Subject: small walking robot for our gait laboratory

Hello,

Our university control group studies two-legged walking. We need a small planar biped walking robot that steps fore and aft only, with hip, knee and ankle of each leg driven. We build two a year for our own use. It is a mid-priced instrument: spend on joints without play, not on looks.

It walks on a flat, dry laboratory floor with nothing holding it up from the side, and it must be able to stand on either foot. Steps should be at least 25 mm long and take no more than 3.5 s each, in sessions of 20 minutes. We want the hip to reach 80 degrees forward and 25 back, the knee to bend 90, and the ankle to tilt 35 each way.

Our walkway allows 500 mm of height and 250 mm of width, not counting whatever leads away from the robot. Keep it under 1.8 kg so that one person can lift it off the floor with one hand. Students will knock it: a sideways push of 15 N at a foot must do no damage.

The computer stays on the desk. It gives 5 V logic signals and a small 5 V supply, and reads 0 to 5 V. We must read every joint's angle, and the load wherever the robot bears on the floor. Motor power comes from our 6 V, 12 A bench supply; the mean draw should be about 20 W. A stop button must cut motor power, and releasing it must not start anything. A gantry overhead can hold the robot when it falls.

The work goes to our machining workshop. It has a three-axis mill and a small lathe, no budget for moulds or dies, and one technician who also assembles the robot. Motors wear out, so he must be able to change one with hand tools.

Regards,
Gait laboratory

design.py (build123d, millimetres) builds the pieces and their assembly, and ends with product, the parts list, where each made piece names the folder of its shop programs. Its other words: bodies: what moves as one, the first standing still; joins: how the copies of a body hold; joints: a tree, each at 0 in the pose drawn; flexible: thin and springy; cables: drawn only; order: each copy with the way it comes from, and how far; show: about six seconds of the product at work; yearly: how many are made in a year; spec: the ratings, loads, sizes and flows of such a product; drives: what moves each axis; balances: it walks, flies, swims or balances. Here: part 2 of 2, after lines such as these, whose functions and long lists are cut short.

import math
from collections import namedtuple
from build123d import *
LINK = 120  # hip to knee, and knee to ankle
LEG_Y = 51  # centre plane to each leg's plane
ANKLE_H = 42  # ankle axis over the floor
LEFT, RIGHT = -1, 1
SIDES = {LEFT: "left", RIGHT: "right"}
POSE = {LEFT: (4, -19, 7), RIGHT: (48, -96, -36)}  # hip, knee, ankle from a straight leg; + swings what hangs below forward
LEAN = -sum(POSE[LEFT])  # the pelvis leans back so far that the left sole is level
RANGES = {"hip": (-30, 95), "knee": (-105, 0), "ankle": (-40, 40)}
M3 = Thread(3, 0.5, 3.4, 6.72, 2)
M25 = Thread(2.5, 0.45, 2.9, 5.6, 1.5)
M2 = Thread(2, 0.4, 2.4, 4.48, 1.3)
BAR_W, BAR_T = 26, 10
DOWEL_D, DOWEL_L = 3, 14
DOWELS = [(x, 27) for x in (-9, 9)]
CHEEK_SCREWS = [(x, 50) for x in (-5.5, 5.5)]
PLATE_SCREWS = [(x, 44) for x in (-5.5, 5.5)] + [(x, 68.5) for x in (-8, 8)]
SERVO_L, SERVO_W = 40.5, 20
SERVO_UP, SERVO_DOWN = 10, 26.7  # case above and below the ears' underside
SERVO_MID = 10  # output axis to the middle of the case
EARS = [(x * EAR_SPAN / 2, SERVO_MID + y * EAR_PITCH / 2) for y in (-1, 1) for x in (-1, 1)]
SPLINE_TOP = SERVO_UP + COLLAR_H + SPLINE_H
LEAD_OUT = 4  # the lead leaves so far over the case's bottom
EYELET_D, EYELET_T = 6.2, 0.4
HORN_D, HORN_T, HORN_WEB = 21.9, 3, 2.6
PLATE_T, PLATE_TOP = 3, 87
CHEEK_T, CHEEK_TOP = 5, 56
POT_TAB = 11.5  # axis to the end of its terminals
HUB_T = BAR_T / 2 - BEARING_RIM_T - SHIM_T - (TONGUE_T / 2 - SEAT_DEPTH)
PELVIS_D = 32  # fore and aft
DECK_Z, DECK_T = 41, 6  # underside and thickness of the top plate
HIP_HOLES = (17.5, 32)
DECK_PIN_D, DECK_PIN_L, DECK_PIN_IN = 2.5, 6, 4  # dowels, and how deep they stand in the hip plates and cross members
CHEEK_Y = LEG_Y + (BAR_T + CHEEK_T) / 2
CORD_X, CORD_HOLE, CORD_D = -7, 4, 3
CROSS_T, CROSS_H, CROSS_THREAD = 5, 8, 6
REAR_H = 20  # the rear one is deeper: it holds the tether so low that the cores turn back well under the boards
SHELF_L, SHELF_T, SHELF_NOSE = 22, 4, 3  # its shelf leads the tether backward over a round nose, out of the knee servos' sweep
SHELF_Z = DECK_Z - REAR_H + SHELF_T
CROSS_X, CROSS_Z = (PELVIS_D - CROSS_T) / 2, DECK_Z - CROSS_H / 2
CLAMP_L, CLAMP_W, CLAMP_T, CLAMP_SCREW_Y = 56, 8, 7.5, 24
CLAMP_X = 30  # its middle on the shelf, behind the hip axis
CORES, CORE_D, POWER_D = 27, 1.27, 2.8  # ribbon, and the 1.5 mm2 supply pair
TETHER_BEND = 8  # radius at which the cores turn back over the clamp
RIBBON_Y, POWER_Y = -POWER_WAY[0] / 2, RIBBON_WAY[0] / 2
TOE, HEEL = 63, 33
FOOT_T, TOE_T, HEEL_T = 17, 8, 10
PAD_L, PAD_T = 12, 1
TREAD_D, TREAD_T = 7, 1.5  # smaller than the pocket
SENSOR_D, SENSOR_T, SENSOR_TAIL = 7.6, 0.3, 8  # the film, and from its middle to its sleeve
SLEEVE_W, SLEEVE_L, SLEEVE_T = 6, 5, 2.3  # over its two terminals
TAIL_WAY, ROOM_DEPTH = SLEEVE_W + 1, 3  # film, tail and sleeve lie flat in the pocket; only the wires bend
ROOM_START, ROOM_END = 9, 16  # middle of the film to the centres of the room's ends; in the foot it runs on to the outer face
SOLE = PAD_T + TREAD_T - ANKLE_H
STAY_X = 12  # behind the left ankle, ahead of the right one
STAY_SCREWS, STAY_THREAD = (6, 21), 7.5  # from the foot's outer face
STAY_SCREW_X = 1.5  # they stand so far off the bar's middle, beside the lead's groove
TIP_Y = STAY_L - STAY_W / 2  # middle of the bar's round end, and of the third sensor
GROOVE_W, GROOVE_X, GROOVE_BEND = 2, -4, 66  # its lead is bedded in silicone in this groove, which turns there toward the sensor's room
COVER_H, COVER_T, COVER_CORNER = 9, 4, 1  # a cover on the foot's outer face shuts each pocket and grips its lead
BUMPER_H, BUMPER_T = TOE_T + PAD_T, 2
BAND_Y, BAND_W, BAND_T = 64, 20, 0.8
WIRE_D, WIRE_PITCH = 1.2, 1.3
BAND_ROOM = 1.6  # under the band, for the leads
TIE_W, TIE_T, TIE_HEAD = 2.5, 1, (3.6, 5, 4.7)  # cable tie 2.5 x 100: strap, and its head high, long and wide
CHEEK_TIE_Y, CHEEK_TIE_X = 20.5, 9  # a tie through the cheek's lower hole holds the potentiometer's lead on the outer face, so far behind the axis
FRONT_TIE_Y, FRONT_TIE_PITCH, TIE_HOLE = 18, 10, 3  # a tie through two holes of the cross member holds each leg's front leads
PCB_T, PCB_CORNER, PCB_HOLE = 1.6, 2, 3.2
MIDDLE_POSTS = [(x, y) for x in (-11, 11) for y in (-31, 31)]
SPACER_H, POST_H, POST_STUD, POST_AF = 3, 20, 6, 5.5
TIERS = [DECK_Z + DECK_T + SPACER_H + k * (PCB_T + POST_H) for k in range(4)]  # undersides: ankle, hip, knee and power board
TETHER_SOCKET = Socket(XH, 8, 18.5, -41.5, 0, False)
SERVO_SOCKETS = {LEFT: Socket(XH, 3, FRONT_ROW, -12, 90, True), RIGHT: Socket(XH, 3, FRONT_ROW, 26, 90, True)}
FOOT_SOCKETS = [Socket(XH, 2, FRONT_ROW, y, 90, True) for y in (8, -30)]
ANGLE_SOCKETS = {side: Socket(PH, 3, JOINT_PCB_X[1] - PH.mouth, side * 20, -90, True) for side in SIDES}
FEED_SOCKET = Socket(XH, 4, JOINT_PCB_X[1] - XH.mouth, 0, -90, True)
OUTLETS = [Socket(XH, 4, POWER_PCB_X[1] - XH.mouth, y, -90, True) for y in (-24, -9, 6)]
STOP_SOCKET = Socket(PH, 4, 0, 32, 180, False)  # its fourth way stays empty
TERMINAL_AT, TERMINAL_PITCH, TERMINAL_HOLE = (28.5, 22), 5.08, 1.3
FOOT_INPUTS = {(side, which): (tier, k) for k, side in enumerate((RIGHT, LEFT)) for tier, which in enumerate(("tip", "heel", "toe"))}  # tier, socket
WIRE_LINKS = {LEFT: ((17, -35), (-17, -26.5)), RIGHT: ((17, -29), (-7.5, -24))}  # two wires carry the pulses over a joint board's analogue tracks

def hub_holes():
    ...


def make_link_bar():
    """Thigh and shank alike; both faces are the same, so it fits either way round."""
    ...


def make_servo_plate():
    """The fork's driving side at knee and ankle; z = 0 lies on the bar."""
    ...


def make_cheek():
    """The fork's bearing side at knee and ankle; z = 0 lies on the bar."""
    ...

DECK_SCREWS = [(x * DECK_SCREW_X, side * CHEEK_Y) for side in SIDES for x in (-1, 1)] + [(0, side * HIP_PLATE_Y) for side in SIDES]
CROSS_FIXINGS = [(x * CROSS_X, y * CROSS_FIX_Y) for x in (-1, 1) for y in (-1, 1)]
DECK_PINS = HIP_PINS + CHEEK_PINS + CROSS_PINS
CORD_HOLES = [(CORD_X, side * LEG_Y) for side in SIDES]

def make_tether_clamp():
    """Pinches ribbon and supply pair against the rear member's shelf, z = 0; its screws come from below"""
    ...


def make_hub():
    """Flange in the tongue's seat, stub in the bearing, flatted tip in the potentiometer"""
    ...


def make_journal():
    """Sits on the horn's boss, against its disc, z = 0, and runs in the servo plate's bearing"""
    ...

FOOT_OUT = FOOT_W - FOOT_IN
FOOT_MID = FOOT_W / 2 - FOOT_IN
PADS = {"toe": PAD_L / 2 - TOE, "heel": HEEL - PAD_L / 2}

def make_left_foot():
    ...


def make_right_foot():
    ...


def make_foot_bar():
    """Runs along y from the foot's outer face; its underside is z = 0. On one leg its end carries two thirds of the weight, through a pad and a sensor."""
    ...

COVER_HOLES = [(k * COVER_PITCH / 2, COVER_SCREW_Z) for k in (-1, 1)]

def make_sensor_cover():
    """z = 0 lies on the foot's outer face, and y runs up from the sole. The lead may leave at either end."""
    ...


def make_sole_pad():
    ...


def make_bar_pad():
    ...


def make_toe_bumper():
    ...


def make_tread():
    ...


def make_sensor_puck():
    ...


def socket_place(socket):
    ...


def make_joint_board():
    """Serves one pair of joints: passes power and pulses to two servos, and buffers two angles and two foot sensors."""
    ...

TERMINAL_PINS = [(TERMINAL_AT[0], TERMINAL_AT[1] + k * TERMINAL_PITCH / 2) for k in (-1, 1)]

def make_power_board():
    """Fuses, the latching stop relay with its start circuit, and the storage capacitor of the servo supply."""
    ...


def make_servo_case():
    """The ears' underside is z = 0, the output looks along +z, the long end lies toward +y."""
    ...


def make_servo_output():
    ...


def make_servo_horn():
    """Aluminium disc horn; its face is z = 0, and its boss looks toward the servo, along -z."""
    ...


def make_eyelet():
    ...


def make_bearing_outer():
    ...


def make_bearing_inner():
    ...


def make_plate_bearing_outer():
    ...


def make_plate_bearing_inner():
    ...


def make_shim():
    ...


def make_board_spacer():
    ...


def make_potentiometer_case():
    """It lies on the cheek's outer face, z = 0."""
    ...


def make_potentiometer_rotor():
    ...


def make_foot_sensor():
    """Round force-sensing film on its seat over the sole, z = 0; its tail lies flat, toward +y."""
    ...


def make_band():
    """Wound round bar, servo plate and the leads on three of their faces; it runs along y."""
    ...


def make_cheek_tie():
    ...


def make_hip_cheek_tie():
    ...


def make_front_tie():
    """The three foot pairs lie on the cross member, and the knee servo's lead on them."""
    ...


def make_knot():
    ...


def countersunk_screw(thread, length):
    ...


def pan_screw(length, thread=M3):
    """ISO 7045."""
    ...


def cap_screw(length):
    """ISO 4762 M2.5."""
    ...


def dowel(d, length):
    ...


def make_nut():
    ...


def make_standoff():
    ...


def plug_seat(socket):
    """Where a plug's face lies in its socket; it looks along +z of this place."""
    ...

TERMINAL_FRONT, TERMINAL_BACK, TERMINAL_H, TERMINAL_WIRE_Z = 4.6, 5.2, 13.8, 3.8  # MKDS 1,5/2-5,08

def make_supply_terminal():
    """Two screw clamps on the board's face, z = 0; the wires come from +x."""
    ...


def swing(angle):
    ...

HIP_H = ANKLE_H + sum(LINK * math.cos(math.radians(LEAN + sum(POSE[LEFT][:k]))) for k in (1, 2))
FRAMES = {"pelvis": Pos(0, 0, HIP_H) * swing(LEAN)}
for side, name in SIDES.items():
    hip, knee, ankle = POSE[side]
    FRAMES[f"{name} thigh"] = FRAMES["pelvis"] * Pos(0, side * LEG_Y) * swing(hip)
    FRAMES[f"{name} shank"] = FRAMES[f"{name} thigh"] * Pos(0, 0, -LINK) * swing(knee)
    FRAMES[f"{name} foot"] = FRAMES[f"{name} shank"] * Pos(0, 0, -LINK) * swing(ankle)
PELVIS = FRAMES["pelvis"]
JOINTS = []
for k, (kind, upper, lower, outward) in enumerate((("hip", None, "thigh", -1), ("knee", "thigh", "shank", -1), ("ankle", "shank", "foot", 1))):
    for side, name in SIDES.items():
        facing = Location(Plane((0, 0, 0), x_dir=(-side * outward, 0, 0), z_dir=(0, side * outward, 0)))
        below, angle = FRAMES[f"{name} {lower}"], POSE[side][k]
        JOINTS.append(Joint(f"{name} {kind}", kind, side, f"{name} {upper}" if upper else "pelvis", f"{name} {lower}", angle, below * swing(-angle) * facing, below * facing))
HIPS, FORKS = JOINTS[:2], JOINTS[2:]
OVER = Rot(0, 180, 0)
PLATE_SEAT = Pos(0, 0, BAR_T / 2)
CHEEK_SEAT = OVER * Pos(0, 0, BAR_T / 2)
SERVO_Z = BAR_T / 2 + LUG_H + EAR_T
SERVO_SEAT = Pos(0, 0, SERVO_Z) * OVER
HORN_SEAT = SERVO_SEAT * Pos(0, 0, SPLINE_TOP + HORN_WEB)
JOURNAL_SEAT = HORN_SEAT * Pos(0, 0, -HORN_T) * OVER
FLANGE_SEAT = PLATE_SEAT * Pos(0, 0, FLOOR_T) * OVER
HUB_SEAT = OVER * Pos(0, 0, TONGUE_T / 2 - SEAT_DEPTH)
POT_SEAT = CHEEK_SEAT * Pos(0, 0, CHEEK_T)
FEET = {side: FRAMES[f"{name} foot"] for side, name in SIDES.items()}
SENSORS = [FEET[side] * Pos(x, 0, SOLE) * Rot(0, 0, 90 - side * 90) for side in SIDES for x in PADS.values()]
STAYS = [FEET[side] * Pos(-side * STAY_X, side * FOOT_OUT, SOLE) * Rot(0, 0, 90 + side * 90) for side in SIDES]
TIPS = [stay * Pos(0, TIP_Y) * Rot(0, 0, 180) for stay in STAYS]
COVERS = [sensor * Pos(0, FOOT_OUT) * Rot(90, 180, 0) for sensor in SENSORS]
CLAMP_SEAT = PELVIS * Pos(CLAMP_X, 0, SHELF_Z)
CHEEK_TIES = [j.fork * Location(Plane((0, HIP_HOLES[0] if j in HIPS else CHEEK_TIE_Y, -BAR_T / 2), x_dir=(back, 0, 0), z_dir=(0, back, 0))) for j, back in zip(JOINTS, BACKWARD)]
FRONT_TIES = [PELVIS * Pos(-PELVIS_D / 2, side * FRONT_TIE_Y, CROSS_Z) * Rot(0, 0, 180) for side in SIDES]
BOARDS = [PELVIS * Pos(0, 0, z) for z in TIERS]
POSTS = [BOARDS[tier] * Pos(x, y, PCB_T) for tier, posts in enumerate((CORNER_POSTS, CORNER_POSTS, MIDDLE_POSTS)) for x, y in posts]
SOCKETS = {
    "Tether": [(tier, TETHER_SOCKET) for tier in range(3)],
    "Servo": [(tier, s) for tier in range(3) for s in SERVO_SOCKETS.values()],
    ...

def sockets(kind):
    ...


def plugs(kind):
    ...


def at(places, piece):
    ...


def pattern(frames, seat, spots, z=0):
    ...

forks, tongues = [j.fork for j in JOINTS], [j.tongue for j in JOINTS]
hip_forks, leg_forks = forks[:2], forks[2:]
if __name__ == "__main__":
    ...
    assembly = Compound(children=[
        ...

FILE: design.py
        *at([PELVIS * Pos(x, side * (LEG_Y - BAR_T / 2), CROSS_Z) * Rot(-side * 90, 0, 0) for side in SIDES for x in (-CROSS_X, CROSS_X)], cap_screw(16)),  # Hip plate screw, thread lock
        *at([PELVIS * Pos(x, y, DECK_Z - CROSS_H) * OVER for x, y in CROSS_FIXINGS[:2]], cap_screw(12)),  # Cross member screw, thread lock
        *at([PELVIS * Pos(x, y, DECK_Z - REAR_H) * OVER for x, y in CROSS_FIXINGS[2:]], cap_screw(25)),  # Rear member screw, thread lock
        *at(pattern([PELVIS], Location(), DECK_SCREWS, DECK_Z + DECK_T), countersunk_screw(M25, 12)),  # Top plate screw, thread lock
        *at(pattern([PELVIS], Location(), DECK_PINS, DECK_Z - DECK_PIN_IN), dowel(DECK_PIN_D, DECK_PIN_L)),  # Top plate dowel
        CLAMP_SEAT * make_tether_clamp(),  # Tether clamp-1
        *at([CLAMP_SEAT * Pos(0, side * CLAMP_SCREW_Y, -SHELF_T) * OVER for side in SIDES], pan_screw(10)),  # Clamp screw
        *at(FRONT_TIES, make_front_tie()),  # Front tie
        *at(CHEEK_TIES[:2], make_hip_cheek_tie()),  # Hip cheek tie
        *at(CHEEK_TIES[2:], make_cheek_tie()),  # Cheek tie
        *at(pattern([PELVIS], Location(), CORD_HOLES, DECK_Z), make_knot()),  # Cord knot
        *at(leg_forks, make_link_bar()),  # Link bar
        *at([f * PLATE_SEAT for f in leg_forks], make_servo_plate()),  # Servo plate
        *at([f * CHEEK_SEAT for f in leg_forks], make_cheek()),  # Cheek
        *at(pattern(leg_forks, Location(), DOWELS, -DOWEL_L / 2), dowel(DOWEL_D, DOWEL_L)),  # Fork dowel
        *at(pattern(leg_forks, PLATE_SEAT, PLATE_SCREWS, PLATE_T), countersunk_screw(M3, 10)),  # Servo plate screw, thread lock
        *at(pattern(leg_forks, CHEEK_SEAT, CHEEK_SCREWS, CHEEK_T), countersunk_screw(M3, 12)),  # Cheek screw, thread lock
        *at([f * Pos(0, BAND_Y) for f in leg_forks], make_band()),  # Band
        *at([f * SERVO_SEAT for f in forks], make_servo_case()),  # Servo case
        *at([t * SERVO_SEAT for t in tongues], make_servo_output()),  # Servo output
        *at(pattern(forks, Location(), EARS, SERVO_Z), make_eyelet()),  # Servo eyelet
        *at(pattern(forks, Location(), EARS, SERVO_Z + EYELET_T), pan_screw(10)),  # Servo screw, thread lock
        *at([t * HORN_SEAT for t in tongues], make_servo_horn()),  # Servo horn
        *at([t * HORN_SEAT for t in tongues], pan_screw(6)),  # Horn screw, thread lock
        *at([t * JOURNAL_SEAT for t in tongues], make_journal()),  # Journal
        *at([f * FLANGE_SEAT for f in forks], make_plate_bearing_outer()),  # Plate bearing outer ring
        *at([t * FLANGE_SEAT for t in tongues], make_plate_bearing_inner()),  # Plate bearing inner ring
        *at([t * HUB_SEAT for t in tongues], make_hub()),  # Hub
        *at(pattern(tongues, HUB_SEAT, hub_holes(), HUB_T), countersunk_screw(M25, 8)),  # Hub screw, thread lock
        *at([t * HUB_SEAT * Pos(0, 0, HUB_T) for t in tongues], make_shim()),  # Shim
        *at([f * CHEEK_SEAT for f in forks], make_bearing_outer()),  # Bearing outer ring
        *at([t * CHEEK_SEAT for t in tongues], make_bearing_inner()),  # Bearing inner ring
        *at([f * POT_SEAT for f in forks], make_potentiometer_case()),  # Potentiometer case
        *at([t * POT_SEAT for t in tongues], make_potentiometer_rotor()),  # Potentiometer rotor
        FEET[LEFT] * make_left_foot(),  # Left foot-1
        FEET[RIGHT] * make_right_foot(),  # Right foot-1
        *at(STAYS, make_foot_bar()),  # Foot bar
        *at([stay * Pos(STAY_SCREW_X, y) * OVER for stay in STAYS for y in STAY_SCREWS], countersunk_screw(M3, 14)),  # Foot bar screw, thread lock
        *at(SENSORS, make_foot_sensor()),  # Foot sensor
        *at([s * Pos(0, 0, -PAD_T) for s in SENSORS], make_sole_pad()),  # Sole pad
        *at(COVERS, make_sensor_cover()),  # Sensor cover
        *at(pattern(COVERS, Location(), COVER_HOLES, COVER_T), pan_screw(8, M2)),  # Sensor cover screw
        *at(TIPS, make_foot_sensor()),  # Bar sensor
        *at([tip * Pos(0, 0, -PAD_T) for tip in TIPS], make_bar_pad()),  # Bar pad
        *at(SENSORS + TIPS, make_sensor_puck()),  # Sensor puck
        *at([s * Pos(0, 0, -PAD_T - TREAD_T) for s in SENSORS + TIPS], make_tread()),  # Tread
        *at([FEET[side] * Pos(-TOE, side * FOOT_MID, SOLE + TOE_T - BUMPER_H / 2) * swing(-90) for side in SIDES], make_toe_bumper()),  # Toe bumper
        *at(BOARDS[:3], make_joint_board()),  # Joint board
        BOARDS[3] * make_power_board(),  # Power board-1
        *at(pattern(BOARDS[:1], Location(), MIDDLE_POSTS, -SPACER_H), make_board_spacer()),  # Board spacer
        *at(pattern(BOARDS[:1], Location(), MIDDLE_POSTS, PCB_T), pan_screw(10)),  # Stack screw, thread lock
        *at(POSTS, make_standoff()),  # Standoff
        *at([post * Pos(0, 0, -PCB_T) * OVER for post in POSTS[:4] + POSTS[8:]], make_nut()),  # Standoff nut, thread lock
        *at([post * Pos(0, 0, POST_H + PCB_T) for post in POSTS[4:]], pan_screw(6)),  # Board screw
        *sockets("Tether"),  # Tether socket
        *sockets("Servo"),  # Servo socket
        *sockets("Sensor"),  # Sensor socket
        *sockets("Angle"),  # Angle socket
        *sockets("Power"),  # Power socket
        *sockets("Stop"),  # Stop socket
        *plugs("Tether"),  # Tether plug
        *plugs("Servo"),  # Servo plug
        *plugs("Sensor"),  # Sensor plug
        *plugs("Angle"),  # Angle plug
        *plugs("Power"),  # Power plug
        *plugs("Stop"),  # Stop plug
        BOARDS[3] * Pos(*TERMINAL_AT, PCB_T) * make_supply_terminal(),  # Supply terminal-1
    ])


# ---- Leads. A station is (link, point, direction, across) in that link's frame; a free one has neither direction nor across.
def way(frame, *direction):
    return tuple(round(v, 5) for v in (frame * Pos(*direction)).position - frame.position)


def lead(colours, stations, d=WIRE_D, pitch=WIRE_PITCH):
    """Wires that run side by side through the stations."""
    points = [(FRAMES[s[0]] * Pos(*s[1])).position for s in stations]
    rows, across = [], None
    for k, (link, _, *given) in enumerate(stations):
        along = Vector(way(FRAMES[link], *given[0])) if given else (points[k + 1] - points[k]).normalized() + (points[k] - points[k - 1]).normalized()
        along = along.normalized()
        wanted = Vector(way(FRAMES[link], *given[1])) if len(given) > 1 else across
        wanted = (wanted - along * wanted.dot(along)).normalized()
        across = -wanted if across is not None and wanted.dot(across) < 0 else wanted
        rows.append((link, points[k], along, across))
    return [{"d": d, "finish": f"{colour} plastic", "through": [[link, [round(v, 2) for v in point + across * pitch * (n - (len(colours) - 1) / 2)], [round(v, 3) for v in along]] for link, point, along, across in rows]}
            for n, colour in enumerate(colours)]


X, Y, RISE, FALL = (1, 0, 0), (0, 1, 0), (0, 0, 1), (0, 0, -1)
YELLOW, ORANGE, BROWN, BLUE, WHITE, BLACK = "#f0c828", "#e8791e", "#8a4a1c", "#6470d8", "#eeeef2", "#1c1c1c"
SERVO_CORES, ANGLE_CORES, FOOT_CORES = (YELLOW, ORANGE, YELLOW), (YELLOW, WHITE, BLACK), (BLUE, WHITE)
RIBBON_CORES = [(YELLOW, ORANGE, YELLOW, "#6f9fd8", YELLOW, "#9a6a48", WHITE)[(k + 3) % 7] for k in range(CORES)]
SERVO_LEAD = (SERVO_Z + SERVO_DOWN - LEAD_OUT, SERVO_L / 2 - SERVO_MID + 0.5)  # from the leg's plane, and below the axis
POT_LEAD = BAR_T / 2 + CHEEK_T + 1
BAND_EDGES = (BAND_Y - LINK - 1, BAND_Y + BAND_W - LINK + 1)
KNEE_BOW = {LEFT: 33, RIGHT: 3}  # the foot leads' slack, which a bent knee takes up
HIP_BOW = {LEFT: 4, RIGHT: 20}  # slack of the front leads, which a raised thigh gives back
KNEE_LOOP = {LEFT: 28, RIGHT: 40}  # slack of the lead behind the knee; it swings inward as the knee bends
BAND_X, BAND_SIDE = (BAR_W + BAND_ROOM) / 2, BAR_T / 2 + PLATE_T + BAND_ROOM / 2


def free(link, *points):
    return [(link, point) for point in points]


def banded(link, x, y):
    return [(link, (x, y, z), RISE, Y if x else X) for z in BAND_EDGES]


def tied(link, x, y, z, across):
    return [(link, (x, y, z + k * TIE_W / 2), RISE, across) for k in (-1, 1)]


def off_potentiometer(link, out):
    """From the terminals at a link's lower end, in a slack bend, to the cheek's tie."""
    return [(link, (0, out * POT_LEAD, -LINK - POT_TAB), FALL, X), *free(link, (7, out * (POT_LEAD + 1), -LINK - 20), (15, out * (POT_LEAD + 1), -LINK - 11)),
            *tied(link, CHEEK_TIE_X, out * (BAR_T / 2 + CHEEK_T + WIRE_D / 2), CHEEK_TIE_Y - LINK, X)]


def hip_tied(s, row):
    return tied("pelvis", PELVIS_D / 2 + (row + 0.5) * WIRE_PITCH, s * CHEEK_Y, HIP_HOLES[0], Y)


def front_tied(s, row, y=0):
    """Up the cross member's face through its tie, and forward under the lowest board."""
    x, y, bend = -PELVIS_D / 2 - (row + 0.5) * WIRE_PITCH, s * FRONT_TIE_Y + y, 6.5 - row * WIRE_PITCH
    return [*tied("pelvis", x, y, CROSS_Z, Y), ("pelvis", (x - bend, y, CROSS_Z + TIE_W / 2 + bend), (-1, 0, 0), Y)]


def plugged(tier, socket, shift=0):
    """The last station of a lead, at the back of its plug."""
    back = Pos(0, 0, TIERS[tier]) * socket_place(socket) * plug_seat(socket) * Pos(shift, 0, socket.series.plug_h)
    return "pelvis", tuple(back.position), way(back, 0, 0, -1), way(back, 1, 0, 0)


def into(tier, socket, reach, drop, aside=0):
    """A bow that rises to an angled socket's plug and turns into it."""
    end = plugged(tier, socket)
    (x, y, z), inward = end[1], end[2][0]
    return [("pelvis", (x - inward * reach, y + aside, z - drop)), end]


def servo_leads(s):
    thigh, shank, (out, below) = f"{SIDES[s]} thigh", f"{SIDES[s]} shank", SERVO_LEAD
    socket = SERVO_SOCKETS[s]
    hip = [("pelvis", (0, s * (LEG_Y - out), -below), FALL, X), *free("pelvis", (-11, s * 10, -23), (-24, s * 9, -8), (-36, s * 8, 28)), *into(1, socket, 14, 14, -s * 4)]
    knee = [(thigh, (0, -s * out, -LINK - below), FALL, X), *free(thigh, (-9, -s * 38, -LINK - 22), (-18, -s * 30, -LINK - 8), (-17, -s * 20, -85)), *banded(thigh, 0, -s * BAND_SIDE),
            *free(thigh, (-12, -s * 17, -25)), *free("pelvis", (-44 - HIP_BOW[s], s * 24, HIP_BOW[s] / 2)), *front_tied(s, 1), *free("pelvis", (-48 - HIP_BOW[s] / 2, s * 20, 52)), *into(2, socket, 20, 12, s * 3)]
    ankle = [(shank, (0, s * out, -LINK - below), FALL, X), *free(shank, (0, s * 49, -LINK - 19), (0, s * 55, -LINK - 8), (0, s * 50, -90), (0, s * 26, -74)), *banded(shank, 0, s * BAND_SIDE),
             *free(shank, (6, s * 17, -15)), *free(thigh, (16, s * 48, -102), (22, s * 50, -42)), *free("pelvis", (28, s * 67, -12)), *hip_tied(s, 3),
             *free("pelvis", (34, s * 60, 37), (28, s * 59, 51), (0, s * 58, 53), (-32, s * 52, 54), (-50, socket.y + s * 12, 56)), plugged(0, socket)]
    return [wire for path in (hip, knee, ankle) for wire in lead(SERVO_CORES, path)]


def angle_leads(s):
    thigh, shank, socket = f"{SIDES[s]} thigh", f"{SIDES[s]} shank", ANGLE_SOCKETS[s]
    hip = [("pelvis", (0, s * (LEG_Y + POT_LEAD), -POT_TAB), FALL, X), *free("pelvis", (8, s * 64, -19), (18, s * 62, -9)), *hip_tied(s, 0), *free("pelvis", (26, s * 50, 35), (52, s * 40, 46)), *into(1, socket, 14, 10, s * 4)]
    knee = [*off_potentiometer(thigh, s), *free(thigh, (22, s * 15, -84), (45, s * 18, -68), (46, s * 17, -38)),
            *free("pelvis", (28, s * 62, -10)), *hip_tied(s, 2), *free("pelvis", (40, s * 52, 34), (62, s * 42, 60)), *into(2, socket, 15, 10, s * 5)]
    ankle = [*off_potentiometer(shank, -s), *free(shank, (15, -s * 11, -84), (17, -s * 3, -70)), *banded(shank, BAND_X, 0),
             *free(shank, (19, -s * 13, -23)), *free(thigh, (28, -s * KNEE_LOOP[s], -100), (24, -s * 12, -76)), *banded(thigh, BAND_X, 0),
             *free(thigh, (20, -s * 8, -25)), *free("pelvis", (34, s * 28, -22), (32, s * 33, -5), (22, s * 51, 3)), *hip_tied(s, 1), *free("pelvis", (30, s * 48, 32), (48, s * 36, 38)), *into(0, socket, 12, 6, s * 3)]
    return [wire for path in (hip, knee, ankle) for wire in lead(ANGLE_CORES, path)]


def foot_leads(s, which):
    """The cover or the bar's groove holds a pair on the foot; from there the three run side by side up the front of the leg."""
    thigh, shank, foot_link = (f"{SIDES[s]} {name}" for name in ("thigh", "shank", "foot"))
    tier, k = FOOT_INPUTS[s, which]
    y, face, z, sleeve = s * 2 * WIRE_PITCH * (1 - tier), FOOT_OUT + WIRE_D / 2, SOLE + ROOM_DEPTH / 2, SENSOR_TAIL + SLEEVE_L
    if which == "tip":
        groove = [(0, TIP_Y - sleeve, 0), (0, TIP_Y - ROOM_END, 0.2), (GROOVE_X / 2, (GROOVE_BEND + TIP_Y - ROOM_END) / 2, 0.3), (GROOVE_X, GROOVE_BEND - 2, 0), (GROOVE_X, 0, 0)]
        on_foot = [(foot_link, (-s * (STAY_X + x), s * (FOOT_OUT - along), z), (s * slant, s, 0), RISE) for x, along, slant in groove]
        on_foot += free(foot_link, (-s * (STAY_X + GROOVE_X) - 4, s * (face + 7), z + 3), (-19, s * (face + 9), -22))
    else:
        inward = 1 if which == "toe" else -1
        on_foot = [(foot_link, (PADS[which] - inward, s * along, z), (0, s, 0), RISE) for along in (sleeve, face - 5)]
        on_foot += [(foot_link, (PADS[which] + inward * x, s * face, z), (inward, 0, 0), RISE) for x in (4, PAD_L / 2)]
        on_foot += free(foot_link, (-34, s * (face + 1), z + 1), (-20, s * (face + 1), z + 6), (-22, s * (face + 3), -17)) if which == "toe" else free(foot_link, (6, s * (face + 1), z + 4), (-19, s * (face + 5), -21))
    knee = [*free(shank, (-18 - KNEE_BOW[s] / 3, y, -22)), *free(thigh, (-19 - KNEE_BOW[s], y, -LINK - 12 + KNEE_BOW[s] / 2), (-18 - KNEE_BOW[s] * 2 / 3, y, -86))]
    hip = [*free(thigh, (-24, y - s * 8, -24)), *free("pelvis", (-40 - HIP_BOW[s], s * 27 + y, 2 + HIP_BOW[s] / 2)), *front_tied(s, 0, y)]
    socket = FOOT_SOCKETS[k]
    aside = s * FRONT_TIE_Y + y - socket.y
    bow = free("pelvis", (-33 - 8 * tier, socket.y + 0.85 * aside, 45 + 3 * tier))
    return lead(FOOT_CORES, [*on_foot, *free(shank, (-32, s * 14 + y, -98)), *banded(shank, -BAND_X, y), *knee, *banded(thigh, -BAND_X, y), *hip, *bow, *into(tier, socket, 9 + 9 * tier, 5 + 4.5 * tier, 0.3 * aside)])


def power_link(tier):
    """From the power board down the back of the stack; two wires a pole."""
    start, reach = plugged(3, OUTLETS[2 - tier]), 26 - 5 * tier
    return lead((ORANGE, ORANGE, BROWN, BROWN), [(*start[:2], X, Y), ("pelvis", (start[1][0] + reach, start[1][1] * 0.8, start[1][2] - 10)), *into(tier, FEED_SOCKET, reach - 5, -7)[tier // 2:]], 1.4, 1.6)


def wire_link(tier, side):
    """It arches from the tether's socket round the left posts to the front."""
    (x0, y0), (x1, y1), z = *WIRE_LINKS[side], TIERS[tier] + PCB_T
    y, top = -37.5 + side * WIRE_PITCH / 2, z + 13 + side
    return lead([(WHITE, ORANGE)[side == RIGHT]], [("pelvis", (x0, y0, z), RISE, Y), *free("pelvis", (x0 - 6, y, top - 3), (1, y, top), (x1 + 3, (y + y1) / 2 + (side - 1) * 2, top - 3)), ("pelvis", (x1, y1, z), FALL)])


# The tether comes down from above on the right and hangs in a loop. It rises onto the shelf 35 behind the walking legs, not between them
# Each station is a point, and how far the ribbon is twisted there.
TETHER = (((215, 80, 160), 0), ((240, 76, 57), 0), ((258, 72, -29), 10), ((265, 70, -107), 10), ((256, 70, -164), 5), ((228, 70, -200), 0),
          ((182, 70, -208), -10), ((136, 70, -194), -15), ((112, 66, -150), -5), ((97, 50, -85), 0), ((80, 22, -20), 0), ((62, 4, 17), 0))
TETHER_Z = SHELF_Z + POWER_D / 2 + 2 * TETHER_BEND  # the cores run back at this height, 4.5 under the pins of the lowest board


def tether_core(y, lift, beyond):
    """One core, y beside the clamp's middle and lift over the shelf. It goes forward through the clamp, and turns back over it."""
    nose, front, z = PELVIS_D / 2 + SHELF_L, CLAMP_X - CLAMP_W / 2, SHELF_Z + lift
    spine, across, stations = [Vector(point) for point, _ in TETHER] + [Vector(nose, 0, z)], Vector(Y), []
    for k, (point, twist) in reversed(list(enumerate(TETHER))):
        along = ((spine[k + 1] - spine[k]).normalized() + (spine[k] - spine[max(k - 1, 0)]).normalized() if k else spine[1] - spine[0]).normalized()
        across = (across - along * across.dot(along)).normalized().rotate(Axis((0, 0, 0), along), twist)
        stations.insert(0, ("pelvis", tuple(Vector(point) + across * y), tuple(along), tuple(across)))
    stations += [("pelvis", (x, y, z), (-1, 0, 0), Y) for x in (nose, front)]
    bend, turns = (TETHER_Z - z) / 2, [math.radians(a) for a in range(30, 181, 30)]
    return stations + [("pelvis", (front - bend * math.sin(a), y, z + bend * (1 - math.cos(a))), (-math.cos(a), 0, math.sin(a))) for a in turns] + beyond


def ribbon_core(k):
    """Eight cores go to each joint board; the last three, for stop and start, arch over the power board. Up to the clamp they are one ribbon"""
    y = RIBBON_Y + (k - (CORES - 1) / 2) * CORE_D
    tier, n = divmod(k, TETHER_SOCKET.ways)
    socket = TETHER_SOCKET if tier < 3 else STOP_SOCKET
    end = plugged(tier, socket, ((socket.ways - 1) / 2 - n) * socket.series.way)
    (x, plug_y, top), lane, back = end[1], -36.5 + n * CORE_D, 53 + 5 * tier
    beyond = [("pelvis", (back - 10, (y + lane) / 2, TETHER_Z + 1)), ("pelvis", (back, lane, (DECK_Z + top) / 2 + 2), RISE)]
    if tier < 3:
        beyond += [("pelvis", (41, lane, top + 5), (-1, 0, 0)), ("pelvis", (x + 4.5, plug_y + 3, top + 6))]
    else:
        beyond += free("pelvis", (38, lane, top - 2), (14 - n, n * CORE_D - 16, top + 16), (6 - n * CORE_D, 6, top + 21), (x + 1, plug_y - 8, top + 14))
    return lead([RIBBON_CORES[k]], tether_core(y, CORE_D / 2, beyond + [end]), CORE_D - 0.1)[0]


def supply_core(k):
    y, (x, end_y), z = POWER_Y + (k - 0.5) * POWER_D, TERMINAL_PINS[k], TIERS[3] + PCB_T + TERMINAL_WIRE_Z
    beyond = [("pelvis", (44, y - 3, TETHER_Z), X), *free("pelvis", (63, y - 4, TIERS[0]), (69, y - 2, 78), (58, end_y, z - 8)), ("pelvis", (x + 1, end_y, z), (-1, 0, 0))]
    return lead([(ORANGE, BROWN)[k]], tether_core(y, POWER_D / 2, beyond), POWER_D - 0.2)[0]


CORDS = {LEFT: ((-2, -53, 77), (11, -57, 108), (12, -60, 140), (2, -64, 182)), RIGHT: ((-20, 57, 76), (-52, 72, 104), (-94, 82, 144))}
CORD_TAIL = (CORDS[RIGHT][0], (-48, 70, 64), (-79, 72, 81), (-86, 76, 107), CORDS[RIGHT][-1])  # the right cord's spare end is tied back to it
CORD_RUNG = (CORD_TAIL[3], (-73, 74, 108), (-60, 73, 110))  # and crosses the loop once more


def strand(points):
    first, last = (tuple(Vector(b) - Vector(a)) for a, b in (points[:2], points[-2:]))
    stations = [("pelvis", points[0], first, Y), *free("pelvis", *points[1:-1]), ("pelvis", points[-1], last)]
    return {**lead([WHITE], stations, CORD_D)[0], "finish": "#efe2e2 fabric"}


def cord(s):
    return strand([(CORD_X, s * LEG_Y, z) for z in (DECK_Z - 1, DECK_Z + DECK_T / 2, DECK_Z + DECK_T + 1)] + list(CORDS[s]))


# Rails
# - 6 V, 12 A at stall, from a floating bench supply that limits its current: 1.5 mm2 pair -> supply terminal -> 15 A blade fuse -> 16 A stop relay -> 2200 uF
#   -> a 4 A fuse at the head of each of three power links -> joint board. A link has two wires a pole, 2 A each at stall; they are 0.33 mm2 (AWG 22), which the XH contact takes and is rated 3 A with.
#   -> a resettable fuse for each servo. It holds 0.75 A (0.7 A at rated torque, 0.3 A in the gait) and is sure to trip from 1.5 A;
#   a stalled servo of 3 ohm draws 1.7 A behind it and the leads (0.35 and 0.15 ohm at most), so it trips within seconds.
# - 5 V, 30 mA, from the computer: ribbon -> tether plug of each joint board -> amplifier, potentiometers and foot sensors. It stays on at a stop.
# Each servo has its driver inside; its pulse comes by the ribbon, the joint board (from below: ankles, hips, knees) and its own three-core lead.
# Each joint's potentiometer and each foot sensor (from below: bar tips, heels, toes) goes by its own lead to an amplifier of a joint board, and on by the ribbon to the computer.
# Plugs: servos XH 3-way, foot sensors XH 2-way, power links XH 4-way, tether XH 8-way, potentiometers PH 3-way, stop and start PH 4-way. Like plugs have like pin-outs.
# Stop and start buttons stand at the desk, on the ribbon's last three cores. The stop button opens the relay's coil, and the cords catch the robot. There are no brakes.
# Releasing it starts nothing: the relay is held by its own output. The start button charges the rail through 4.7 ohm, and the relay closes at 4.3 V, on 21 A at most;
# servos that are being driven hold the rail below that, so the pulses must be off. The computer reads the rail on the start core, and resumes from the measured angles.
cables = [wire for s in SIDES for wire in (*servo_leads(s), *angle_leads(s), *foot_leads(s, "heel"), *foot_leads(s, "toe"), *foot_leads(s, "tip"), cord(s))]
cables += [wire for tier in range(3) for wire in (*power_link(tier), *wire_link(tier, LEFT), *wire_link(tier, RIGHT))]
cables += [ribbon_core(k) for k in range(CORES)] + [supply_core(k) for k in (0, 1)] + [strand(CORD_TAIL), strand(CORD_RUNG)]


# ---- The product
def copies(name, group, size=1):
    """The copies that belong to the group-th joint, foot or tier."""
    return [f"{name}-{group * size + k + 1}" for k in range(size)]


def pad_copies(k):
    """Sensor, pad, puck and tread at toe, heel and bar's end of the k-th foot."""
    discs = [copies(name, k, 2) + copies(name, len(SENSORS) + k) for name in ("Sensor puck", "Tread")]
    return list(zip(copies("Foot sensor", k, 2) + copies("Bar sensor", k), copies("Sole pad", k, 2) + copies("Bar pad", k), *discs))


def put(names, direction=None, travel=20, **more):
    return {"put": names, **({"from": direction, "travel": travel} if direction else {}), **more}


bodies, joins = {name: [] for name in FRAMES}, []
for k, j in enumerate(JOINTS):
    bodies[j.upper] += [c for name in ("Servo case", "Plate bearing outer ring", "Bearing outer ring", "Potentiometer case") for c in copies(name, k)] + copies("Servo eyelet", k, 4) + copies("Servo screw, thread lock", k, 4)
    bodies[j.lower] += [c for name in ("Servo output", "Servo horn", "Horn screw, thread lock", "Journal", "Plate bearing inner ring", "Hub", "Shim", "Bearing inner ring", "Potentiometer rotor") for c in copies(name, k)]
    bodies[j.lower] += copies("Hub screw, thread lock", k, 4)
    plate, cheek, tie = (f"Hip {name}-{k + 1}" if j in HIPS else f"{name.capitalize()}-{k - 1}" for name in ("servo plate", "cheek", "cheek tie"))
    bodies[j.upper].append(tie)
    joins += [[f"Bearing outer ring-{k + 1}", cheek, "press"], [f"Potentiometer case-{k + 1}", cheek, "glue"], [tie, cheek, "tie"]]
    joins += [[f"Plate bearing outer ring-{k + 1}", plate, "press"], [f"Journal-{k + 1}", f"Servo horn-{k + 1}", "glue"]]
for k, j in enumerate(FORKS):
    bodies[j.upper] += [c for name in ("Link bar", "Servo plate", "Cheek", "Band") for c in copies(name, k)] + copies("Fork dowel", k, 2) + copies("Servo plate screw, thread lock", k, 4) + copies("Cheek screw, thread lock", k, 2)
    joins += [[pin, f"Link bar-{k + 1}", "press"] for pin in copies("Fork dowel", k, 2)]
    joins.append([f"Band-{k + 1}", f"Link bar-{k + 1}", "tie"])  # the tape overlaps and holds by its own hooks
for k, name in enumerate(SIDES.values()):
    foot_copy = f"{name.capitalize()} foot-1"
    bodies[f"{name} foot"] += [foot_copy, *copies("Foot bar", k), *copies("Toe bumper", k), *copies("Foot bar screw, thread lock", k, 2), *copies("Sensor cover", k, 2), *copies("Sensor cover screw", k, 4)]
    joins += [[f"Toe bumper-{k + 1}", foot_copy, "glue"], [f"Top plate dowel-{k + 1}", f"Hip servo plate-{k + 1}", "press"], [f"Top plate dowel-{k + 3}", f"Hip cheek-{k + 1}", "press"]]
    for metal, (sensor, pad, puck, tread) in zip((foot_copy, foot_copy, f"Foot bar-{k + 1}"), pad_copies(k)):
        bodies[f"{name} foot"] += [sensor, pad, puck, tread]
        joins += [[sensor, metal, "glue"], [pad, metal, "glue"], [puck, pad, "glue"], [tread, pad, "glue"]]
MEMBERS = ["Cross member-1", "Rear member-1"]
joins += [[pin, member, "press"] for k, member in enumerate(MEMBERS) for pin in copies("Top plate dowel", k + 2, 2)]

joins += [[tie, MEMBERS[0], "tie"] for tie in copies("Front tie", 0, 2)]
BOARD_COPIES = ["Joint board-1", "Joint board-2", "Joint board-3", "Power board-1"]
joins.append(["Supply terminal-1", "Power board-1", "solder"])
for kind, places in SOCKETS.items():
    joins += [[f"{kind} socket-{k + 1}", BOARD_COPIES[tier], "solder"] for k, (tier, s) in enumerate(places)]
    # a plug is held by its contacts' grip and a friction catch, and pulls out by hand
    joins += [[f"{kind} plug-{k + 1}", f"{kind} socket-{k + 1}", "press"] for k in range(len(places))]

ABOVE, BELOW, BEHIND = way(PELVIS, 0, 0, 1), way(PELVIS, 0, 0, -1), way(PELVIS, 1, 0, 0)


def drive_steps(k):
    """Bearing and servo onto the plate, and the horn through the bearing onto the servo. That centres the servo, and its screws only clamp it."""
    servo_side, cheek_side, horn = way(JOINTS[k].fork, 0, 0, 1), way(JOINTS[k].fork, 0, 0, -1), f"{JOINTS[k].name} horn"
    return [put(copies("Plate bearing outer ring", k) + copies("Plate bearing inner ring", k), servo_side), put(copies("Servo case", k) + copies("Servo output", k), servo_side),
            {"group": horn, "steps": [put(copies("Servo horn", k)), put(copies("Journal", k), servo_side)]}, put([f"@{horn}"], cheek_side), put(copies("Horn screw, thread lock", k), cheek_side),
            put(copies("Servo eyelet", k, 4), servo_side, 30), put(copies("Servo screw, thread lock", k, 4), servo_side, 40)]


def joint_steps(k, link):
    """All from the cheek's side: the tongue over the horn, the hub, the shim, the cheek with its bearing, the potentiometer."""
    j = JOINTS[k]
    servo_side, cheek_side = way(j.fork, 0, 0, 1), way(j.fork, 0, 0, -1)
    cheek = [put([f"Hip cheek-{k + 1}"]), put([f"Top plate dowel-{k + 3}"], ABOVE)] if j in HIPS else [put([f"Cheek-{k - 1}"])]
    screws = put(copies("Top plate screw, thread lock", k, 2), ABOVE) if j in HIPS else put(copies("Cheek screw, thread lock", k - 2, 2), cheek_side)
    cheek.append(put(copies("Bearing outer ring", k) + copies("Bearing inner ring", k), servo_side))
    return [put([f"@{link}"], cheek_side, 15), put(copies("Hub", k), cheek_side), put(copies("Hub screw, thread lock", k, 4), cheek_side), put(copies("Shim", k), cheek_side),
            {"group": f"{j.name} cheek", "steps": cheek}, put([f"@{j.name} cheek"], cheek_side, 15), screws,
            put(copies("Potentiometer case", k) + copies("Potentiometer rotor", k), cheek_side, 10)]


def link_group(k):
    servo_side = way(FORKS[k].fork, 0, 0, 1)
    return {"group": FORKS[k].upper, "steps": [put(copies("Link bar", k)), put(copies("Fork dowel", k, 2), servo_side), put(copies("Servo plate", k), servo_side),
                                               put(copies("Servo plate screw, thread lock", k, 4), servo_side), *drive_steps(k + 2)]}


def foot_group(k, side):
    under, over, outside = way(FEET[side], 0, 0, -1), way(FEET[side], 0, 0, 1), (0, side, 0)
    steps = [put([f"{SIDES[side].capitalize()} foot-1"]), put(copies("Foot bar", k), under), put(copies("Foot bar screw, thread lock", k, 2), under)]
    for sensor, pad, puck, tread in pad_copies(k):
        steps += [put([sensor], under), {"group": f"{pad} with its discs", "steps": [put([pad]), put([puck], over), put([tread], under)]}, put([f"@{pad} with its discs"], under)]
    steps += [put(copies("Sensor cover", k, 2), outside), put(copies("Sensor cover screw", k, 4), outside), put(copies("Toe bumper", k), way(FEET[side], -1, 0, 0))]
    return {"group": f"{SIDES[side]} foot", "steps": steps}


def board_steps(tier):
    """A board gets its sockets, and its standoffs where nuts hold them; then it goes on the stack."""
    fitted = [f"{kind} socket-{k + 1}" for kind, places in SOCKETS.items() for k, place in enumerate(places) if place[0] == tier]
    steps = [put([BOARD_COPIES[tier]]), put(fitted + ["Supply terminal-1"] * (tier == 3), ABOVE)]
    if tier in (0, 2):
        steps += [put(copies("Standoff", tier, 4), ABOVE), put(copies("Standoff nut, thread lock", tier // 2, 4), BELOW)]
    fixing = (copies("Stack screw, thread lock", 0, 4), copies("Standoff", 1, 4), copies("Board screw", 0, 4), copies("Board screw", 1, 4))[tier]
    plugged = [put([f"{kind} plug-{k + 1}"], way(BOARDS[tier] * socket_place(s) * plug_seat(s), 0, 0, 1), 8) for kind, places in SOCKETS.items() for k, (t, s) in enumerate(places) if t == tier]
    return [{"group": f"tier {tier + 1}", "steps": steps}, put([f"@tier {tier + 1}"], ABOVE), put(fixing, ABOVE), *plugged]


order = [{"group": f"{j.name} drive", "steps": [put(copies("Hip servo plate", k)), put(copies("Top plate dowel", k), ABOVE), *drive_steps(k)]} for k, j in enumerate(HIPS)]
order += [{"group": f"member {k + 1}", "steps": [put([member]), put(copies("Top plate dowel", k + 2, 2), ABOVE)]} for k, member in enumerate(MEMBERS)]
order += [put(["Top plate-1"]), put(["@member 1"], BELOW, 30), put(copies("Cross member screw, thread lock", 0, 2), BELOW), put(["@member 2"], BELOW, 30), put(copies("Rear member screw, thread lock", 0, 2), BELOW, 30)]
for k, j in enumerate(HIPS):
    order += [put([f"@{j.name} drive"], BELOW, 70), put(copies("Top plate screw, thread lock", k + 4), ABOVE), put(copies("Hip plate screw, thread lock", k, 2), (0, j.side, 0)), link_group(k), *joint_steps(k, j.lower)]
for k, side in enumerate(SIDES):
    order += [link_group(k + 2), *joint_steps(k + 2, JOINTS[k + 2].lower), foot_group(k, side), *joint_steps(k + 4, JOINTS[k + 4].lower)]
order.append(put(copies("Board spacer", 0, 4), ABOVE))
for tier in range(4):
    order += board_steps(tier)
order += [put(["Tether clamp-1"], BEHIND, 30), put(copies("Clamp screw", 0, 2), BELOW), put(copies("Band", 0, 4), in_place="wound"), put(copies("Cord knot", 0, 2), in_place="tied")]
order.append(put(copies("Cheek tie", 0, 4) + copies("Hip cheek tie", 0, 2) + copies("Front tie", 0, 2), in_place="tied"))

# The gait is slow, and moves the hips so that the weight stays in the middle of the 33 mm that the three pucks of one foot and its bar give on the centre plane.
STEPS, LIFT = {LEFT: 44, RIGHT: 28}, 36  # a foot lands so far ahead of the other one, after passing so high over the floor
TIP_SHARE = LEG_Y / (TIP_Y - FOOT_OUT)  # of the weight, on the bar's pad
SUPPORT = {side: (1 - TIP_SHARE) * (HEEL - TOE) / 2 - TIP_SHARE * side * STAY_X for side in SIDES}  # that middle, behind the ankle
KNEE_SHARE, ANKLE_SHARE, WEIGHT_BACK = 0.117, 0.166, 1.8  # the centre of mass follows each knee and ankle by so much, from so far behind the hips
REACH = 2 * LINK - 1  # a knee is never quite straight


def leg_angles(ahead, drop):
    """Hip, knee and ankle that put a level foot so far ahead of the hip and below it."""
    line, bend = math.degrees(math.atan2(ahead, drop)), math.degrees(math.acos(math.hypot(ahead, drop) / (2 * LINK)))
    return line + bend - LEAN, -2 * bend, bend - line


def swing_to(side, apart, lift, seconds=0.5):
    """One ankle goes so far ahead of the other, which stands under the weight."""
    standing = 0
    for _ in range(20):
        drop = HIP_H - ANKLE_H if lift else min(HIP_H - ANKLE_H, math.sqrt(REACH ** 2 - (standing + apart) ** 2))
        legs = {-side: (standing, drop), side: (standing + apart, drop - lift)}
        standing = SUPPORT[-side] - WEIGHT_BACK + sum(KNEE_SHARE * LINK * math.sin(math.radians(leg_angles(*leg)[0] + LEAN)) + ANKLE_SHARE * leg[0] for leg in legs.values())
    return {"move": {f"{SIDES[s]} {kind}": round(a - posed, 1) for s, leg in legs.items() for kind, a, posed in zip(RANGES, leg_angles(*leg), POSE[s])}, "seconds": seconds}


def step(side):
    """On both feet the body moves over the front one; then the rear one is lifted, carried over its bar and set down."""
    start, end = -STEPS[-side], STEPS[side]
    return [swing_to(side, start, 0, 1), *[swing_to(side, apart, lift * LIFT) for apart, lift in ((start, 0.7), ((start + end) / 2, 1), (end, 0.7), (end, 0))]]


show = [swing_to(RIGHT, STEPS[RIGHT], LIFT, 1.2), step(RIGHT)[-1], *step(LEFT), *step(RIGHT)[:2], {"move": {j.name: 0 for j in JOINTS}, "seconds": 1.2}]

# Each horn goes on its spline with the servo at mid-travel and the joint at mid-range; the ranges are the controller's limits.
# A joint's two bearings stand 13.2 mm apart and take its whole sideways moment: up to about 70 N each on one leg, and 320 N at a 15 N knock on the foot, against static ratings of 386 and 582 N.
# The servo's spline gives the torque.
SERVO = "hobby servo standard 56 g, digital, metal gears, output on two ball bearings, 280:1, potentiometer, 6 V 2 A, 1.3 N m, 7 rad/s, travel 180 deg"
BEARING = "flanged ball bearing MF148ZZ 8 x 14 x 4"
PLATE_BEARING = "flanged ball bearing F6702ZZ 15 x 21 x 4"
FILM = "force-sensing resistor, round 7.6 mm, active 5.1 mm, 0.2 to 20 N, short tail with sleeved terminals"
TIE = "cable tie 2.5 x 100, nylon, 80 N"
POT = "rotary position potentiometer 12 mm, 5k linear, hollow D rotor 4 mm"


def machined(folder):
    return {"folder": folder, "material": "aluminium 6061-T6", "finish": "aluminium"}


def female(thread, x, y, start, end):
    return {"male": False, "d": thread.d, "pitch": thread.pitch, "from": [x, y, start], "to": [x, y, end]}


def connector(kind, colour):
    socket = SOCKETS[kind][0][1]
    series, size = socket.series, socket.ways * socket.series.way
    name, rating = f"JST {series.name} {socket.ways}-way", f"{series.way} mm, {series.amps} A a pin"
    return {f"{kind} socket": {"bought": f"keyed header {name} {'angled' if socket.angled else 'upright'}, {rating}", "material": "PA6", "finish": f"{colour} plastic", "grams": round(0.06 * size, 2)},
            f"{kind} plug": {"bought": f"keyed crimp plug {name}, {rating}", "material": "PA6", "finish": f"{colour} plastic", "grams": round(0.048 * size, 2)}}


product = {
    "name": "Small planar biped walking robot",
    "yearly": 2,
    "pieces": {
        "Top plate": machined("top_plate"),
        "Hip servo plate": machined("hip_servo_plate"),
        "Hip cheek": machined("hip_cheek"),
        "Cross member": machined("cross_member"),
        "Rear member": machined("rear_member"),
        "Link bar": machined("link_bar"),
        "Servo plate": machined("servo_plate"),
        "Cheek": machined("cheek"),
        "Hub": machined("hub"),
        "Journal": machined("journal"),
        "Left foot": machined("left_foot"),
        "Right foot": machined("right_foot"),
        "Foot bar": machined("foot_bar"),
        "Tether clamp": {"folder": "tether_clamp", "material": "acetal (POM)", "finish": "black plastic"},
        "Sensor cover": {"folder": "sensor_cover", "material": "acetal (POM)", "finish": "black plastic"},
        "Bar pad": {"folder": "bar_pad", "material": "rubber NBR", "finish": "black rubber"},
        "Sole pad": {"folder": "sole_pad", "material": "rubber NBR", "finish": "black rubber"},
        "Tread": {"folder": "tread", "material": "rubber NBR", "finish": "black rubber"},
        "Sensor puck": {"folder": "sensor_puck", "material": "rubber NBR", "finish": "black rubber"},
        "Toe bumper": {"folder": "toe_bumper", "material": "rubber NBR", "finish": "black rubber"},
        "Joint board": {"folder": "joint_board", "material": "FR4", "finish": "#b8762e plastic"},
        "Power board": {"folder": "power_board", "material": "FR4", "finish": "#1f5c38 plastic"},
        "Servo case": {"bought": SERVO, "material": "PA6-GF30", "finish": "black plastic", "grams": 54.5},
        "Servo output": {"bought": SERVO, "material": "brass", "finish": "brass", "grams": 1.5, "threads": [female(M3, 0, 0, SPLINE_TOP, SPLINE_TOP - 6)]},
        # the horn is sold as a disc with its spline; the maker drills and taps the four holes
        "Servo horn": {"bought": "aluminium disc horn 22 mm, 25 teeth, 4 x M2.5", "material": "aluminium", "finish": "aluminium", "grams": 3, "threads": [female(M25, x, y, 0, -HORN_T) for x, y in hub_holes()]},
        "Servo eyelet": {"bought": "servo mounting eyelet 3.3 x 4.2, brass", "material": "brass", "finish": "brass", "grams": 0.2},
        "Bearing outer ring": {"bought": BEARING, "material": "bearing steel 100Cr6", "finish": "steel", "grams": 1.7},
        "Bearing inner ring": {"bought": BEARING, "material": "bearing steel 100Cr6", "finish": "steel", "grams": 0.8},
        "Plate bearing outer ring": {"bought": PLATE_BEARING, "material": "bearing steel 100Cr6", "finish": "steel", "grams": 2.3},
        "Plate bearing inner ring": {"bought": PLATE_BEARING, "material": "bearing steel 100Cr6", "finish": "steel", "grams": 1.3},
        "Shim": {"bought": "shim ring 8 x 10 x 0.5, steel", "material": "steel", "finish": "steel", "grams": 0.1},
        "Potentiometer case": {"bought": POT, "material": "PBT-GF30", "finish": "dark grey plastic", "grams": 0.8},
        "Potentiometer rotor": {"bought": POT, "material": "brass", "finish": "brass", "grams": 0.4},
        # the maker solders and sleeves their terminals
        "Foot sensor": {"bought": FILM, "material": "PET", "finish": "black plastic", "grams": 0.2},
        "Bar sensor": {"bought": FILM, "material": "PET", "finish": "black plastic", "grams": 0.2},
        "Band": {"bought": "hook-and-loop tape 20 mm", "material": "fabric", "finish": "black fabric", "grams": 1, "flexible": True},
        "Cheek tie": {"bought": TIE, "material": "pa66", "finish": "white plastic", "grams": 0.2, "flexible": True},
        "Hip cheek tie": {"bought": TIE, "material": "pa66", "finish": "black plastic", "grams": 0.2, "flexible": True},
        "Front tie": {"bought": TIE, "material": "pa66", "finish": "white plastic", "grams": 0.2, "flexible": True},
        # the knot is no part of its own: it is tied in the cord
        "Cord knot": {"bought": "stopper knot in twisted nylon cord 3 mm", "material": "nylon cord", "finish": "#efe2e2 fabric", "grams": 0.2},
        "Standoff": {"bought": "hexagon pillar M3 x 20, male-female, nickel-plated brass", "material": "brass", "finish": "nickel", "grams": 4.45,
                     "threads": [{"male": True, "d": M3.d, "pitch": M3.pitch, "from": [0, 0, 0], "to": [0, 0, -POST_STUD]}, female(M3, 0, 0, POST_H, POST_H - POST_STUD)]},
        "Board spacer": {"bought": "aluminium round spacer M3 x 3, plain, outside 6", "material": "aluminium", "finish": "aluminium", "grams": 0.2},
        "Supply terminal": {"bought": "terminal block, 2 poles, pcb 5.08 mm, MKDS 1,5, 1.5 mm2, 300 V, 17.5 A", "material": "PA6", "finish": "dark grey plastic", "grams": 2.5},
        **connector("Tether", "white"), **connector("Servo", "#b3261e"), **connector("Sensor", "#3f6fd8"), **connector("Angle", "#3f6fd8"), **connector("Power", "black"), **connector("Stop", "white"),
        "Hip plate screw, thread lock": {"bought": "ISO4762 M2.5x16", "finish": "stainless steel"},
        "Cross member screw, thread lock": {"bought": "ISO4762 M2.5x12", "finish": "stainless steel"},
        "Rear member screw, thread lock": {"bought": "ISO4762 M2.5x25", "finish": "stainless steel"},
        "Top plate screw, thread lock": {"bought": "ISO10642 M2.5x12", "finish": "stainless steel"},
        "Hub screw, thread lock": {"bought": "ISO10642 M2.5x8", "finish": "stainless steel"},
        "Servo plate screw, thread lock": {"bought": "ISO10642 M3x10", "finish": "stainless steel"},
        "Cheek screw, thread lock": {"bought": "ISO10642 M3x12", "finish": "stainless steel"},
        "Foot bar screw, thread lock": {"bought": "ISO10642 M3x14", "finish": "stainless steel"},
        "Servo screw, thread lock": {"bought": "ISO7045 M3x10"},
        "Clamp screw": {"bought": "ISO7045 M3x10"},
        "Sensor cover screw": {"bought": "ISO7045 M2x8"},
        "Stack screw, thread lock": {"bought": "ISO7045 M3x10"},
        "Horn screw, thread lock": {"bought": "ISO7045 M3x6"},
        "Board screw": {"bought": "ISO7045 M3x6"},
        "Standoff nut, thread lock": {"bought": "ISO4032 M3"},
        "Top plate dowel": {"bought": "ISO2338 2.5x6"},
        "Fork dowel": {"bought": "ISO2338 3x14"},
    },
    "bodies": bodies,
    "joins": joins,
    "joints": [{"name": j.name, "type": "hinge", "on": j.upper, "moves": j.lower, "at": tuple(j.fork.position), "axis": [0, 1, 0], "range": [end - j.angle for end in RANGES[j.kind]]} for j in JOINTS],
    # peak is the servo's stall torque; it is taken to bear a third of that for long
    "drives": [{"joint": j.name, "by": [f"Servo case-{k + 1}", f"Servo output-{k + 1}"], "rated": 0.45, "peak": 1.3, "speed": 400, "brake": False} for k, j in enumerate(JOINTS)],
    "balances": True,
    "cables": cables,
    "order": order,
    "show": show,
    "spec": {"grams": 1600, "volts": 6, "watts": 20},
}
